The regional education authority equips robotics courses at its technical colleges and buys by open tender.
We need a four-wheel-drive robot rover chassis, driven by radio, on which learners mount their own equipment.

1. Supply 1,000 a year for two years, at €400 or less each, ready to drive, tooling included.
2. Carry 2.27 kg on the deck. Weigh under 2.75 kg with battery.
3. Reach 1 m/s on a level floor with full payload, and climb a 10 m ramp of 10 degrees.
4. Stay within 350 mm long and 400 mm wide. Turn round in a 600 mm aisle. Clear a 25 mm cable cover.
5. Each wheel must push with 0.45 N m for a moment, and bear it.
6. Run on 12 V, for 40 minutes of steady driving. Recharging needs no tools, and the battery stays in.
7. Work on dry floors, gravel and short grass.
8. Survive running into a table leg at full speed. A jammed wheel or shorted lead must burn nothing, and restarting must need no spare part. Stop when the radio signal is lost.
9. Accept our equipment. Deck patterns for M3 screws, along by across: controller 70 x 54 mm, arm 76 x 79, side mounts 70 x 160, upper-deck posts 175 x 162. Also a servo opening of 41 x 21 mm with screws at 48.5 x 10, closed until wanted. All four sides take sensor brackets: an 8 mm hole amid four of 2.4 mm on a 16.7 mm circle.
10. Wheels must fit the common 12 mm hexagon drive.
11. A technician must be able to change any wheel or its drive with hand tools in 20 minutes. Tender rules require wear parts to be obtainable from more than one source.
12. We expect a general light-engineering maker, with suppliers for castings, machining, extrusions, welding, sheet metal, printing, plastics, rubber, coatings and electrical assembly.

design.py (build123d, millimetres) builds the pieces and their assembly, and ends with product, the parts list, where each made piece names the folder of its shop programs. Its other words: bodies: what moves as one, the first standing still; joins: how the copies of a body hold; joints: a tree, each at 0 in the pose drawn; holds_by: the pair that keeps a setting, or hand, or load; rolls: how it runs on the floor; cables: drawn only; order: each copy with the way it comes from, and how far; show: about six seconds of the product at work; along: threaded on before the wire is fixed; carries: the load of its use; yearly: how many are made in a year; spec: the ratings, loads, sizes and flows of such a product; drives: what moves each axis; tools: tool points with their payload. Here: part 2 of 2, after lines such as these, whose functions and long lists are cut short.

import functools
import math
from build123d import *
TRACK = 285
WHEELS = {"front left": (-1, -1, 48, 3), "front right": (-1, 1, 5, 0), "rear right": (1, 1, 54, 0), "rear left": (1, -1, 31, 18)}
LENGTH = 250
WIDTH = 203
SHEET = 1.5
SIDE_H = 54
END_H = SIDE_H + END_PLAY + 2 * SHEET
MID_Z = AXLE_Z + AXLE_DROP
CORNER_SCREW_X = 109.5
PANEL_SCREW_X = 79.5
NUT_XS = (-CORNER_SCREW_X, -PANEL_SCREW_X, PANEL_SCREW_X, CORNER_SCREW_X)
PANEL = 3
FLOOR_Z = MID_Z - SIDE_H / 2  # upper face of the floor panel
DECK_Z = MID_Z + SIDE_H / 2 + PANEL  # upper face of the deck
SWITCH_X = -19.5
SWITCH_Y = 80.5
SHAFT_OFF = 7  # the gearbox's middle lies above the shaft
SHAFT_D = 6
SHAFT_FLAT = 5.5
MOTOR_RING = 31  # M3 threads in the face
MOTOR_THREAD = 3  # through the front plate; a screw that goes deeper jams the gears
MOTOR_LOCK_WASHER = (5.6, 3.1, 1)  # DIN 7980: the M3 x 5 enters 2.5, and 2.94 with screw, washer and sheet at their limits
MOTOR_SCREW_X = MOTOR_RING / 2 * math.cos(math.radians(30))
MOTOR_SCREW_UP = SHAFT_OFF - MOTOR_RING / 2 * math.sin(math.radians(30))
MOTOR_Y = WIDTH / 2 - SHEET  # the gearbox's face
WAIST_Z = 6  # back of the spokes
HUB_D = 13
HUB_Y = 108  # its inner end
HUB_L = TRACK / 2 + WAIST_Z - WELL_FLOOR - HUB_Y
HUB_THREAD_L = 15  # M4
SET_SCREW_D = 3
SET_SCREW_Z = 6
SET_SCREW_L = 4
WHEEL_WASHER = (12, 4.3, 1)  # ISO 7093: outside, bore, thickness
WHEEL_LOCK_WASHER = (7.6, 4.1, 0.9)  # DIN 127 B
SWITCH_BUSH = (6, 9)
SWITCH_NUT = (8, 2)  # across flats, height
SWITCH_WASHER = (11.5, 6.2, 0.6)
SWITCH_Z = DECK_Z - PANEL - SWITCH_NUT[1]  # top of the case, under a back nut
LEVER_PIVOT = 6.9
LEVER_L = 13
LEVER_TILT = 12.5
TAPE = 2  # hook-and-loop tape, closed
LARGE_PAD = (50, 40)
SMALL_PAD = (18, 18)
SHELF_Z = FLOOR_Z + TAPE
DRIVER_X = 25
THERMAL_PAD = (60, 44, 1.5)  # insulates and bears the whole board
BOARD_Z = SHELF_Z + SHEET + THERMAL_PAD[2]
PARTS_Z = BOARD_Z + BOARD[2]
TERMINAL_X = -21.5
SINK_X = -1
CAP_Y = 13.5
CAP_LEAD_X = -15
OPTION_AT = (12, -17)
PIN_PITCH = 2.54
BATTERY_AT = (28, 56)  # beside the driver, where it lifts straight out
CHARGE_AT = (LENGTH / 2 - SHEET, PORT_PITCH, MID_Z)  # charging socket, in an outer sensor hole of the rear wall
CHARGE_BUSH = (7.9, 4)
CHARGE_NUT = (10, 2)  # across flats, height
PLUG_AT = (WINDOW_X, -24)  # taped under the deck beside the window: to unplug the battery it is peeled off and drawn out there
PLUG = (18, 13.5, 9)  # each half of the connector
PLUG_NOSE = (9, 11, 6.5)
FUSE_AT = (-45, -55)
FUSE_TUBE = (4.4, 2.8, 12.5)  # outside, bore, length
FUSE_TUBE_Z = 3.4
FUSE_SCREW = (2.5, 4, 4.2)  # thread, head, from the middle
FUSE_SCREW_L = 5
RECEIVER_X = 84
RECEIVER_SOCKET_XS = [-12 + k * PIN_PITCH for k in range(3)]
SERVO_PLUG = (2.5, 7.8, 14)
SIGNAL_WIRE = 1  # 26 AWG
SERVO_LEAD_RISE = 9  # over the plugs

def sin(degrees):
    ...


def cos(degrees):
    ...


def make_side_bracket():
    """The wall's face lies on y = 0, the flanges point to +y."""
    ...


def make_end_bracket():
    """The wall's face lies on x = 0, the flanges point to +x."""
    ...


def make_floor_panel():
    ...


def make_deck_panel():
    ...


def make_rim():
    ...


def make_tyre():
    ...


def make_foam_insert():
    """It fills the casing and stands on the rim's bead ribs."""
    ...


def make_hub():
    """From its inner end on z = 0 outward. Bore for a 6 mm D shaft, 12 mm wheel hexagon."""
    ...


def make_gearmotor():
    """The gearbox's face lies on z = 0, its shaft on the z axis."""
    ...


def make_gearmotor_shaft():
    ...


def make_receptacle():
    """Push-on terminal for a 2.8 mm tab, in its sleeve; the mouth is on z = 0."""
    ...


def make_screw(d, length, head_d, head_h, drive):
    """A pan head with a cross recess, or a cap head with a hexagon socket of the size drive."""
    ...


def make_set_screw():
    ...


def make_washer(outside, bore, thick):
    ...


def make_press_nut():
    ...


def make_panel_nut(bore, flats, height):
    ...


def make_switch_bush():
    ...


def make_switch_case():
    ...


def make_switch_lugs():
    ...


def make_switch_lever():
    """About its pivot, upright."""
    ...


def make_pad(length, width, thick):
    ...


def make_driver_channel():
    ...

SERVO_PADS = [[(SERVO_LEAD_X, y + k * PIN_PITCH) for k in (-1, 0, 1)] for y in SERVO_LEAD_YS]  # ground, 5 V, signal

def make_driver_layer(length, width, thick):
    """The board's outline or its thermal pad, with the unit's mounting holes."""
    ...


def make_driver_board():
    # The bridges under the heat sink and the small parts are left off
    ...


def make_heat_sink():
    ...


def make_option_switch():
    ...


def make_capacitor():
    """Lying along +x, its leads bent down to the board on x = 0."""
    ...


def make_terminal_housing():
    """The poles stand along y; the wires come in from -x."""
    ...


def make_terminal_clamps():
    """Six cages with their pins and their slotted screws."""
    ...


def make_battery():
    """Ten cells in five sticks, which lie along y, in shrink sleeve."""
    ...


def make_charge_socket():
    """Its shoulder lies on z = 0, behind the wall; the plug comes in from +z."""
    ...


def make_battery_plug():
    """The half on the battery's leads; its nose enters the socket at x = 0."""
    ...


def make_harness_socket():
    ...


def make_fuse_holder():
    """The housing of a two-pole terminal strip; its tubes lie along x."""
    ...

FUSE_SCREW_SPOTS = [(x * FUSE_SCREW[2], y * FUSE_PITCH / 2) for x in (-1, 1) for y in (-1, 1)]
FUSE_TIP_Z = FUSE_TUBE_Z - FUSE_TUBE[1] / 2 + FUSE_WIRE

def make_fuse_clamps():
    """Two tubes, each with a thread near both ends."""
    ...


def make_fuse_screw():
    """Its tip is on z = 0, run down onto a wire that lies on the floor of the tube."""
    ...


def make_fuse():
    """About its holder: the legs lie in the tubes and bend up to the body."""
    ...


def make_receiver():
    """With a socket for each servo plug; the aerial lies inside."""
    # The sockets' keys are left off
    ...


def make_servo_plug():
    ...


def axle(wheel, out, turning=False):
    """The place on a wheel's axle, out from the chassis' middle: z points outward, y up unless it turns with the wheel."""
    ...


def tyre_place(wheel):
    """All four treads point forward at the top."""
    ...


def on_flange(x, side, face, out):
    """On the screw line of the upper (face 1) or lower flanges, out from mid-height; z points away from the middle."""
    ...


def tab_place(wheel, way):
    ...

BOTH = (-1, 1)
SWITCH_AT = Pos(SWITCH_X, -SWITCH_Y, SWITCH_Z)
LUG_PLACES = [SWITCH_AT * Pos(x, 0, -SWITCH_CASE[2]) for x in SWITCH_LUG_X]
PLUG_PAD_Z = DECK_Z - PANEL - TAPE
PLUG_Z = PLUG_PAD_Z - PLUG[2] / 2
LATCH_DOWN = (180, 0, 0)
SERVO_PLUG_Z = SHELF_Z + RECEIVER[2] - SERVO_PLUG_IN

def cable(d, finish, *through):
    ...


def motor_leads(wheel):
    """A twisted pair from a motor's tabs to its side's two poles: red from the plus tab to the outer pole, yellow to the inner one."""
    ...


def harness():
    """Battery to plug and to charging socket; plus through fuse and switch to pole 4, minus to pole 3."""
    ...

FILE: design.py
def servo_leads():
    """Three leads of three cores, from the board's pads over to the receiver."""
    leads = []
    for k, (pads, socket) in enumerate(zip(SERVO_PADS, RECEIVER_SOCKET_XS)):
        for core, (x, y), finish in zip((-1, 0, 1), pads, ("brown plastic", "red plastic", "orange plastic")):
            start, end = Vector(DRIVER_X + x, y, PARTS_Z), Vector(RECEIVER_X + socket, core * PIN_PITCH, SERVO_PLUG_Z + SERVO_PLUG[2])
            top = Vector((start.X + end.X) / 2, (start.Y + end.Y) / 2, end.Z + SERVO_LEAD_RISE + k * PIN_PITCH)
            leads.append(cable(SIGNAL_WIRE, finish, (start, (0, 0, 1)), (top, (end.X - start.X, end.Y - start.Y, 0)), (end, (0, 0, -1))))
    return leads


def copies(name, *numbers):
    return [f"{name}-{n}" for n in numbers]


def span(name, first, last):
    return copies(name, *range(first, last + 1))


if __name__ == "__main__":
    side_bracket, end_bracket, press_nut = make_side_bracket(), make_end_bracket(), make_press_nut()
    gearmotor, shaft, receptacle = make_gearmotor(), make_gearmotor_shaft(), make_receptacle()
    hub, set_screw, rim, tyre, foam = make_hub(), make_set_screw(), make_rim(), make_tyre(), make_foam_insert()
    pan_screw, motor_screw, wheel_screw = make_screw(3, 6, 5.6, 2.4, "cross"), make_screw(3, 5, 5.5, 3, 2.5), make_screw(4, 16, 7, 4, 3)
    motor_lock, wheel_lock = make_washer(*MOTOR_LOCK_WASHER), make_washer(*WHEEL_LOCK_WASHER)
    wheel_washer, switch_nut = make_washer(*WHEEL_WASHER), make_panel_nut(SWITCH_BUSH[0], *SWITCH_NUT)
    large_pad, small_pad = make_pad(*LARGE_PAD, TAPE), make_pad(*SMALL_PAD, TAPE)
    capacitor, servo_plug, fuse_screw = make_capacitor(), make_servo_plug(), make_fuse_screw()
    assembly = Compound(children=[
        Location((0, 0, FLOOR_Z - PANEL)) * make_floor_panel(),  # Floor panel-1
        Location((0, 0, DECK_Z - PANEL)) * make_deck_panel(),  # Deck panel-1
        *[Rot(0, 0, turn) * Pos(0, -WIDTH / 2, MID_Z) * side_bracket for turn in (0, 180)],  # Side bracket
        *[Rot(0, 0, turn) * Pos(-LENGTH / 2, 0, MID_Z) * end_bracket for turn in (0, 180)],  # End bracket
        *[on_flange(x, side, face, SIDE_H / 2 - SHEET) * Rot(180, 0, 0) * press_nut for side in BOTH for face in BOTH for x in NUT_XS],  # Press nut
        *[on_flange(end * CORNER_SCREW_X, side, face, END_H / 2) * pan_screw for face in BOTH for end in BOTH for side in BOTH],  # Frame screw
        *[on_flange(end * PANEL_SCREW_X, side, face, SIDE_H / 2 + PANEL) * pan_screw for face in BOTH for end in BOTH for side in BOTH],  # Panel screw
        *[axle(wheel, MOTOR_Y) * gearmotor for wheel in WHEELS],  # Gearmotor
        *[axle(wheel, MOTOR_Y, True) * shaft for wheel in WHEELS],  # Gearmotor shaft
        *[axle(wheel, WIDTH / 2) * Pos(way * MOTOR_SCREW_X, MOTOR_SCREW_UP) * motor_lock for wheel in WHEELS for way in BOTH],  # Motor lock washer
        *[axle(wheel, WIDTH / 2 + MOTOR_LOCK_WASHER[2]) * Pos(way * MOTOR_SCREW_X, MOTOR_SCREW_UP) * motor_screw for wheel in WHEELS for way in BOTH],  # Motor screw
        *[place * receptacle for place in [tab_place(wheel, way) for wheel in WHEELS for way in BOTH] + LUG_PLACES],  # Tab receptacle
        *[axle(wheel, HUB_Y, True) * hub for wheel in WHEELS],  # Hub
        *[axle(wheel, HUB_Y + SET_SCREW_Z, True) * Location((0, SHAFT_FLAT - SHAFT_D / 2 + SET_SCREW_L, 0), (-90, 0, 0)) * set_screw for wheel in WHEELS],  # Set screw
        *[axle(wheel, TRACK / 2, True) * rim for wheel in WHEELS],  # Rim
        *[tyre_place(wheel) * tyre for wheel in WHEELS],  # Tyre
        *[tyre_place(wheel) * foam for wheel in WHEELS],  # Foam insert
        *[axle(wheel, TRACK / 2 + WAIST_Z) * wheel_washer for wheel in WHEELS],  # Wheel washer
        *[axle(wheel, TRACK / 2 + WAIST_Z + WHEEL_WASHER[2]) * wheel_lock for wheel in WHEELS],  # Wheel lock washer
        *[axle(wheel, TRACK / 2 + WAIST_Z + WHEEL_WASHER[2] + WHEEL_LOCK_WASHER[2]) * wheel_screw for wheel in WHEELS],  # Wheel screw
        SWITCH_AT * make_switch_bush(),  # Switch bush-1
        SWITCH_AT * make_switch_case(),  # Switch case-1
        SWITCH_AT * make_switch_lugs(),  # Switch lugs-1
        SWITCH_AT * Location((0, 0, LEVER_PIVOT), (0, LEVER_TILT, 0)) * make_switch_lever(),  # Switch lever-1
        *[Location((SWITCH_X, -SWITCH_Y, z)) * switch_nut for z in (SWITCH_Z, DECK_Z + SWITCH_WASHER[2])],  # Switch nut
        Location((SWITCH_X, -SWITCH_Y, DECK_Z)) * make_washer(*SWITCH_WASHER),  # Switch washer-1
        *[Location((*at, FLOOR_Z)) * large_pad for at in ((DRIVER_X, 0), BATTERY_AT)],  # Large tape pad
        *[Location(at) * small_pad for at in ((RECEIVER_X, 0, FLOOR_Z), (*FUSE_AT, FLOOR_Z), (PLUG_AT[0] + PLUG[0] / 2 + 1, PLUG_AT[1], PLUG_PAD_Z))],  # Small tape pad
        Location((DRIVER_X, 0, SHELF_Z)) * make_driver_channel(),  # Driver channel-1
        Location((DRIVER_X, 0, SHELF_Z + SHEET)) * make_driver_layer(*THERMAL_PAD),  # Thermal pad-1
        Location((DRIVER_X, 0, BOARD_Z)) * make_driver_board(),  # Driver board-1
        Location((DRIVER_X + SINK_X, 0, PARTS_Z)) * make_heat_sink(),  # Heat sink-1
        Location((DRIVER_X + OPTION_AT[0], OPTION_AT[1], PARTS_Z)) * make_option_switch(),  # Option switch-1
        *[Location((DRIVER_X + CAP_LEAD_X, side * CAP_Y, PARTS_Z)) * capacitor for side in BOTH],  # Bulk capacitor
        Location((DRIVER_X + TERMINAL_X, 0, PARTS_Z)) * make_terminal_housing(),  # Terminal block-1
        Location((DRIVER_X + TERMINAL_X, 0, PARTS_Z)) * make_terminal_clamps(),  # Terminal clamps-1
        Location((*BATTERY_AT, SHELF_Z)) * make_battery(),  # Battery-1
        Location(CHARGE_AT, (0, 90, 0)) * make_charge_socket(),  # Charging socket-1
        Pos(SHEET, 0, 0) * Location(CHARGE_AT, (0, 90, 0)) * make_panel_nut(CHARGE_BUSH[0], *CHARGE_NUT),  # Charging nut-1
        Location((*PLUG_AT, PLUG_Z), LATCH_DOWN) * make_battery_plug(),  # Battery plug-1
        Location((*PLUG_AT, PLUG_Z), LATCH_DOWN) * make_harness_socket(),  # Harness socket-1
        Location((*FUSE_AT, SHELF_Z)) * make_fuse_holder(),  # Fuse holder-1
        Location((*FUSE_AT, SHELF_Z)) * make_fuse_clamps(),  # Fuse clamps-1
        *[Pos(*FUSE_AT, SHELF_Z) * Pos(x, y, FUSE_TIP_Z) * fuse_screw for x, y in FUSE_SCREW_SPOTS],  # Fuse screw
        Location((*FUSE_AT, SHELF_Z)) * make_fuse(),  # Fuse-1
        Location((RECEIVER_X, 0, SHELF_Z)) * make_receiver(),  # Receiver-1
        *[Location((RECEIVER_X + x, 0, SERVO_PLUG_Z)) * servo_plug for x in RECEIVER_SOCKET_XS],  # Servo plug
    ])


def thread(d, pitch, start, end, male=False):
    return {"male": male, "d": d, "pitch": pitch, "from": list(start), "to": list(end)}


def side_steps(k, side):
    """One bare side bracket gets its press nuts, and is screwed to the floor panel at once."""
    return [{"group": f"side {k + 1}", "steps": [{"put": [f"Side bracket-{k + 1}"]},
                                                 {"put": span("Press nut", 8 * k + 1, 8 * k + 4), "path": [[0, 0, 6], [0, -30 * side, 0]]},
                                                 {"put": span("Press nut", 8 * k + 5, 8 * k + 8), "path": [[0, 0, -6], [0, -30 * side, 0]]}]},
            above(f"@side {k + 1}"), below(*copies("Panel screw", k + 1, k + 3))]


def end_steps(k, end):
    return [{"put": [f"End bracket-{k + 1}"], "from": [end, 0, 0], "travel": 30},
            above(*span("Frame screw", 2 * k + 5, 2 * k + 6), travel=20), below(*span("Frame screw", 2 * k + 1, 2 * k + 2))]


def screw_steps(screw, washers, outward, travel):
    """A screw gets its washers aside, and carries them in."""
    return [{"group": f"{screw} with washers", "steps": [{"put": [screw]}, *[{"put": [washer], "from": [-v for v in outward], "travel": 20} for washer in washers]]},
            {"put": [f"@{screw} with washers"], "from": outward, "travel": travel}]


def motor_steps(n, wheel):
    """Down into the closed frame, under the end bracket's flange, and out until its boss stands in the wall."""
    end, side, *_ = WHEELS[wheel]
    pair = (2 * n - 1, 2 * n)
    return [{"put": [f"Gearmotor-{n}", f"Gearmotor shaft-{n}"], "path": [[0, -40 * side, 0], [-15 * end, 0, 0], [0, 0, 60]]},
            *[step for k in pair for step in screw_steps(f"Motor screw-{k}", [f"Motor lock washer-{k}"], [0, side, 0], 30)],
            {"put": copies("Tab receptacle", *pair), "path": [[0, -15 * side, 0], [-15 * end, 0, 0], [0, 0, 60]]}]


def wheel_steps(n, wheel):
    outward = [0, WHEELS[wheel][1], 0]
    return [{"put": [f"Hub-{n}"], "from": outward, "travel": 20},
            {"put": [f"Set screw-{n}"], "from": list(axle(wheel, 0, True).y_axis.direction), "travel": 60},
            {"group": f"{wheel} wheel", "steps": [{"put": [f"Tyre-{n}"]},
                                                  {"put": [f"Foam insert-{n}"], "from": outward, "travel": 70},
                                                  {"put": [f"Rim-{n}"], "from": outward, "travel": 70}]},
            {"put": [f"@{wheel} wheel"], "from": outward, "travel": 50},
            *screw_steps(f"Wheel screw-{n}", [f"Wheel lock washer-{n}", f"Wheel washer-{n}"], outward, 50)]


def above(*names, travel=60):
    return {"put": list(names), "from": [0, 0, 1], "travel": travel}


def below(*names, travel=20):
    return {"put": list(names), "from": [0, 0, -1], "travel": travel}


def over_lever(name, straight, way=1):
    """Along the switch's bush, then along its leaning lever."""
    return {"put": [name], "path": [[0, 0, way * (straight + 0.2)], [way * LEVER_L * sin(LEVER_TILT), 0, way * LEVER_L * cos(LEVER_TILT)]]}


GEARMOTOR = "gear motor 37 mm, 12 V, 30:1, 200 rpm, 0.13 N m rated, 0.45 N m and 1.5 A stalled"
SWITCH = "toggle switch M6, on-off, SPST, 6 A at 12 V DC, 2.8 mm tabs"
DRIVER = "two-channel speed controller for radio control, 6 to 24 V, 10 A a channel, with mixing, stop on signal loss, current and thermal limits, 5 V output"
TERMINAL_STRIP = "screw connector block, two ways at 8 mm pitch, 24 A"
CONNECTOR = "battery connector, two poles, keyed and latched, 15 A"
CHARGE_SOCKET = "panel socket for a 5.5 x 2.1 power plug, threaded bush for an 8 mm hole, nut in front, on the battery's charging leads"
BLACK_ANODISED = "#2e2b30 anodised"
PAYLOAD_KG = 2.27
STALL_TORQUE = 0.45
DRIVER_PARTS = ["Driver channel-1", "Thermal pad-1", "Driver board-1", "Heat sink-1", "Option switch-1", *span("Bulk capacitor", 1, 2), "Terminal block-1", "Terminal clamps-1"]

product = {
    "name": "Four-wheel-drive aluminium rover",
    "yearly": 1000,
    "pieces": {
        "Floor panel": {"folder": "floor_panel", "material": "PC", "finish": "black plastic"},
        "Deck panel": {"folder": "deck_panel", "material": "PC", "finish": "glossy black plastic"},
        "Side bracket": {"folder": "side_bracket", "material": "aluminium 5052-H32", "finish": BLACK_ANODISED},
        "End bracket": {"folder": "end_bracket", "material": "aluminium 5052-H32", "finish": BLACK_ANODISED},
        "Hub": {"folder": "hub", "material": "aluminium 6061-T6", "finish": "aluminium",
                "threads": [thread(4, 0.7, (0, 0, HUB_L), (0, 0, HUB_L - HUB_THREAD_L)), thread(SET_SCREW_D, 0.5, (0, HUB_D / 2, SET_SCREW_Z), (0, SHAFT_D / 2, SET_SCREW_Z))]},
        "Rim": {"folder": "rim", "material": "ABS", "finish": "#62626a chrome"},  # metallised under a smoked lacquer
        "Tyre": {"folder": "tyre", "material": "rubber NR", "finish": "black rubber"},
        "Foam insert": {"folder": "foam_insert", "material": "foam", "finish": "grey foam"},
        "Press nut": {"bought": "CLINCH M3"},
        "Frame screw": {"bought": "ISO7045 M3x6", "finish": "blackened steel"},
        "Panel screw": {"bought": "ISO7045 M3x6", "finish": "blackened steel"},
        # Only motor and set screws take thread locker: it would craze the panels and the rims. It isn't drawn
        "Motor screw": {"bought": "ISO4762 M3x5", "finish": "blackened steel"},
        # The lock washers are split rings, drawn closed and pressed flat
        "Motor lock washer": {"bought": "spring lock washer M3, DIN 7980, square section, 3.1 x 5.6 x 1", "material": "spring steel", "finish": "blackened steel", "grams": 0.1},
        "Wheel lock washer": {"bought": "spring lock washer M4, DIN 127 B, 4.1 x 7.6 x 0.9", "material": "spring steel", "finish": "blackened steel", "grams": 0.19},
        "Set screw": {"bought": "ISO4026 M3x4", "finish": "blackened steel"},
        "Wheel washer": {"bought": "large washer ISO7093 M4, 12 x 1", "material": "mild steel", "finish": "blackened steel", "grams": 0.77},
        # The wheel screw goes in dry, locked by a nylon patch on its tip. Its 0.6 N m gives 750 N, which puts 8 MPa on the rim's floor. The patch isn't drawn
        "Wheel screw": {"bought": "ISO4762 M4x16", "finish": "blackened steel"},
        "Gearmotor": {"bought": GEARMOTOR, "material": "steel", "finish": "nickel", "grams": 148,
                      "threads": [thread(3, 0.5, *[(MOTOR_RING / 2 * cos(a), SHAFT_OFF + MOTOR_RING / 2 * sin(a), z) for z in (0, -MOTOR_THREAD)]) for a in range(30, 360, 60)]},
        "Gearmotor shaft": {"bought": GEARMOTOR, "material": "steel", "finish": "steel", "grams": 6},
        "Tab receptacle": {"bought": "push-on receptacle 2.8 x 0.5, crimped, in a clear sleeve", "material": "brass", "finish": "#d8d0b0 plastic", "grams": 0.4},
        "Switch bush": {"bought": SWITCH, "material": "brass", "finish": "nickel", "grams": 1.6, "threads": [thread(6, 0.75, (0, 0, 0), (0, 0, SWITCH_BUSH[1]), True)]},
        "Switch case": {"bought": SWITCH, "material": "thermoset plastic", "finish": "red plastic", "grams": 1.2},
        "Switch lugs": {"bought": SWITCH, "material": "brass", "finish": "tinned", "grams": 0.14},
        "Switch lever": {"bought": SWITCH, "material": "brass", "finish": "chrome", "grams": 0.8},
        "Switch nut": {"bought": "thin panel nut M6x0.75, hexagon 8, 2 thick, brass", "material": "brass", "finish": "nickel", "grams": 0.5,
                       "threads": [thread(6, 0.75, (0, 0, 0), (0, 0, SWITCH_NUT[1]))]},
        "Switch washer": {"bought": "washer 6.2 x 11.5 x 0.6, brass", "material": "brass", "finish": "nickel", "grams": 0.4},
        "Large tape pad": {"bought": "hook-and-loop tape, self-adhesive, 50 x 40", "material": "nylon", "finish": "black fabric", "grams": 1.6},
        "Small tape pad": {"bought": "hook-and-loop tape, self-adhesive, 18 x 18", "material": "nylon", "finish": "black fabric", "grams": 0.3},
        # The motor driver is bought whole, programmed and with its three leads.
        "Driver channel": {"bought": DRIVER, "material": "aluminium", "finish": "aluminium", "grams": 19},
        "Thermal pad": {"bought": DRIVER, "material": "acrylic", "finish": "grey plastic", "grams": 6},
        "Driver board": {"bought": DRIVER, "material": "FR4", "finish": "green plastic", "grams": 10},
        "Heat sink": {"bought": DRIVER, "material": "aluminium", "finish": BLACK_ANODISED, "grams": 6},
        "Option switch": {"bought": DRIVER, "material": "PA66", "finish": "light grey plastic", "grams": 0.5},
        "Bulk capacitor": {"bought": DRIVER, "material": "aluminium, tinned leads", "finish": "black plastic", "grams": 2},
        "Terminal block": {"bought": DRIVER, "material": "PA66", "finish": "#7fbf6a plastic", "grams": 1.6},
        "Terminal clamps": {"bought": DRIVER, "material": "brass, tinned", "finish": "tin", "grams": 3.7},
        "Battery": {"bought": "NiMH battery pack 12 V 1600 mAh, ten 2/3 A cells, two pairs of leads behind a resettable fuse at the plus terminal, inside the sleeve: holds 4.2 A, trips at 7.6 A, 30 V, breaks 100 A",
                    "material": "steel", "finish": "#24508f plastic", "grams": 240},
        "Charging socket": {"bought": CHARGE_SOCKET, "material": "brass", "finish": "nickel", "grams": 5, "threads": [thread(CHARGE_BUSH[0], 0.75, (0, 0, 0), (0, 0, CHARGE_BUSH[1]), True)]},
        "Charging nut": {"bought": CHARGE_SOCKET, "material": "brass", "finish": "nickel", "grams": 0.6, "threads": [thread(CHARGE_BUSH[0], 0.75, (0, 0, 0), (0, 0, CHARGE_NUT[1]))]},
        "Battery plug": {"bought": CONNECTOR, "material": "nylon", "finish": "white plastic", "grams": 2.5},
        "Harness socket": {"bought": CONNECTOR, "material": "nylon", "finish": "white plastic", "grams": 2.5},
        "Fuse holder": {"bought": TERMINAL_STRIP, "material": "PA6", "finish": "white plastic", "grams": 1.8},
        "Fuse clamps": {"bought": TERMINAL_STRIP, "material": "brass", "finish": "brass", "grams": 1.7,
                        "threads": [thread(FUSE_SCREW[0], 0.45, *[(x, y, FUSE_TUBE_Z + d / 2) for d in FUSE_TUBE[:2]]) for x, y in FUSE_SCREW_SPOTS]},
        "Fuse screw": {"bought": TERMINAL_STRIP, "material": "steel", "finish": "nickel", "grams": 0.33,
                       "threads": [thread(FUSE_SCREW[0], 0.45, (0, 0, FUSE_SCREW_L), (0, 0, 0), True)]},
        "Fuse": {"bought": "resettable fuse (PTC), radial leads, holds 2.5 A, trips at 5 A, 30 V, breaks 100 A", "material": "epoxy, tinned leads", "finish": "#c8a428 plastic", "grams": 0.8},
        "Receiver": {"bought": "radio receiver 2.4 GHz, three servo channels, 5 V 30 mA", "material": "ABS", "finish": "dark grey plastic", "grams": 7},
        "Servo plug": {"bought": "servo plug, three poles, 2.54 mm, keyed", "material": "PA66", "finish": "black plastic", "grams": 0.4},
    },
    "bodies": {
        "chassis": ["Floor panel-1"],
        **{wheel: [f"{name}-{n}" for name in ("Gearmotor shaft", "Hub", "Set screw", "Rim", "Tyre", "Foam insert", "Wheel washer", "Wheel lock washer", "Wheel screw")] for n, wheel in enumerate(WHEELS, 1)},
        "lever": ["Switch lever-1"],
    },
    "joins": [
        # The nuts are self-clinching: the sheet flows into their grooves
        *[[f"Press nut-{n + 1}", f"Side bracket-{n // 8 + 1}", "press"] for n in range(16)],
        # Receptacles and servo plugs sit in sprung contacts and pull off by hand
        *[[f"Tab receptacle-{n + 1}", f"Gearmotor-{n // 2 + 1}", "press"] for n in range(8)],
        *[[receptacle, "Switch lugs-1", "press"] for receptacle in span("Tab receptacle", 9, 10)],
        *[[plug, "Receiver-1", "press"] for plug in span("Servo plug", 1, 3)],
        *[[f"Tyre-{n}", f"Rim-{n}", "glue"] for n in range(1, 5)],  # instant adhesive, on scuffed seats
        # Each pad is both halves of the tape: they are stuck to panel and part, and peel from each other
        *[[pad, other, "glue"] for pad, held in zip(span("Large tape pad", 1, 2) + span("Small tape pad", 1, 2), ("Driver channel-1", "Battery-1", "Receiver-1", "Fuse holder-1"))
          for other in ("Floor panel-1", held)],
        ["Small tape pad-3", "Deck panel-1", "glue"], ["Small tape pad-3", "Harness socket-1", "glue"],
    ],
    "joints": [
        *[{"name": wheel, "type": "hinge", "on": "chassis", "moves": wheel, "at": list(axle(wheel, MOTOR_Y).position), "axis": [0, -1, 0]} for wheel in WHEELS],
        {"name": "power", "type": "hinge", "on": "chassis", "moves": "lever", "at": [SWITCH_X, -SWITCH_Y, SWITCH_Z + LEVER_PIVOT], "axis": [0, -1, 0],
         "range": [0, 2 * LEVER_TILT], "holds_by": ["Switch lever-1", "Switch bush-1"]},  # by the over-centre spring inside the switch
    ],
    # With payload a wheel needs 0.03 N m on the level, 0.15 on a 10 degree slope and 0.3 for a short turn on the spot.
    # Slopes and turns are short-time duty, between rated and peak. The speed is without load; 850 degrees a second are left at the rated torque.
    # Each wheel overhangs on the gearbox's sleeve bearing with 12 N, 42 mm from the face.
    "drives": [{"joint": wheel, "by": [f"Gearmotor-{n}", f"Gearmotor shaft-{n}"], "rated": 0.13, "peak": STALL_TORQUE, "speed": 1200, "brake": False} for n, wheel in enumerate(WHEELS, 1)],
    "rolls": {"along": [-1, 0, 0], "wheels": [[wheel, f"Tyre-{n}"] for n, wheel in enumerate(WHEELS, 1)]},
    "tools": [{"on": "Deck panel-1", "at": [0, 0, DECK_Z], "payload_kg": PAYLOAD_KG}],
    "carries": [{"on": ["Deck panel-1"], "newtons": round(PAYLOAD_KG * 9.81, 1)}],
    # Supply rails
    #   12 V: NiMH pack -> connector -> resettable fuse -> toggle switch -> pole 4 of the driver; pole 3 returns. 18 AWG; 2 A rated, 6 A with all four motors stalled.
    #     The fuse holds a 10 degree slope (2.3 A), and is too slow for a turn on the spot (4 A for seconds) or a reversal (11 A for 0.2 s).
    #     It trips when the rover is stuck (5 to 7 A) or a lead shorts, so the switch bears no lasting current near its 6 A; switching off resets it.
    #     The pack's own resettable fuse, at its plus terminal, guards both its pairs of leads.
    #     The pack is charged at the socket in the rear wall: plus on the pin, minus on the sleeve and the bush, and so on the frame.
    #   5 V: the driver's output, over the red and brown cores of the servo leads to the receiver, 30 mA.
    #   Each channel of the driver bears 10 A, against 3 A stalled and 6.7 A when it is reversed at speed on a fresh 14 V pack.
    # Loads and inputs
    #   Left motors, in parallel: one channel, red on pole 1 (B) and yellow on pole 2 (A), a twisted 20 AWG pair each, 1.5 A a motor stalled.
    #   Right motors, in parallel: the other channel, likewise, but crossed, as they face the other way: red on pole 6 (A) and yellow on pole 5 (B).
    #   Receiver: throttle, steering and flip reach the driver over the orange cores; it stops the motors when they fall silent.
    #   The toggle switch is the stop: it cuts the drives. There are no encoders, sensors or holding brakes; the driver slows the motors by shorting them.
    "cables": [*[lead for wheel in WHEELS for lead in motor_leads(wheel)], *harness(), *servo_leads()],
    "order": [
        # The floor panel is clamped on a block that leaves its edges free. One arm holds each bracket or motor until the other has screwed it.
        # The floor's screws are run in lightly, and tightened once the end brackets have squared the frame.
        {"put": ["Floor panel-1"]},
        *[step for k, side in enumerate(BOTH) for step in side_steps(k, side)],
        *[step for k, end in enumerate(BOTH) for step in end_steps(k, end)],
        *[step for n, wheel in enumerate(WHEELS, 1) for step in motor_steps(n, wheel)],
        above(*span("Large tape pad", 1, 2), *span("Small tape pad", 1, 2)),
        above(*DRIVER_PARTS), above("Receiver-1"), *[above(plug) for plug in span("Servo plug", 1, 3)],
        {"group": "fuse", "steps": [{"put": ["Fuse holder-1", "Fuse clamps-1", *span("Fuse screw", 1, 4)]}, {"put": ["Fuse-1"], "from": [-1, 0, 0], "travel": 12}]},
        above("@fuse"), above("Battery-1"),
        # The charging socket comes down with the battery, on its leads, and goes out into the rear wall.
        {"put": ["Charging socket-1"], "path": [[-30, 0, 0], [0, 0, 60]]}, {"put": ["Charging nut-1"], "from": [1, 0, 0], "travel": 20},
        *[step for n, wheel in enumerate(WHEELS, 1) for step in wheel_steps(n, wheel)],
        {"group": "switch", "steps": [{"put": ["Switch bush-1", "Switch case-1", "Switch lugs-1", "Switch lever-1"]}, over_lever("Switch nut-1", SWITCH_BUSH[1])]},
        {"group": "deck", "steps": [{"put": ["Deck panel-1"]}, over_lever("@switch", SWITCH_BUSH[1] - SWITCH_NUT[1], -1),
                                    over_lever("Switch washer-1", PANEL + 1), over_lever("Switch nut-2", PANEL + 1),
                                    below(*span("Tab receptacle", 9, 10)), below("Small tape pad-3")]},
        above("@deck"), above(*span("Panel screw", 5, 8), travel=50),
        # The battery is plugged in last, outside the window.
        {"group": "connector", "steps": [{"put": ["Harness socket-1"]}, {"put": ["Battery plug-1"], "from": [-1, 0, 0], "travel": PLUG_NOSE[0] + 5}]},
        {"put": ["@connector"], "path": [[0, 0, -TAPE], [0, -PLUG_AT[1], 0], [0, 0, 40]]},
    ],
    "show": [
        {"move": {"power": 2 * LEVER_TILT}, "seconds": 0.6},
        {"move": {"roll": 500}, "seconds": 2.2},
        {"move": {"roll": 0}, "seconds": 2.2},
        {"move": {"power": 0}, "seconds": 0.6},
    ],
    "spec": {"grams": 2300, "size": [305, 343, None], "volts": 12, "loads": [{"joint": wheel, "newton_metres": STALL_TORQUE} for wheel in WHEELS]},
}
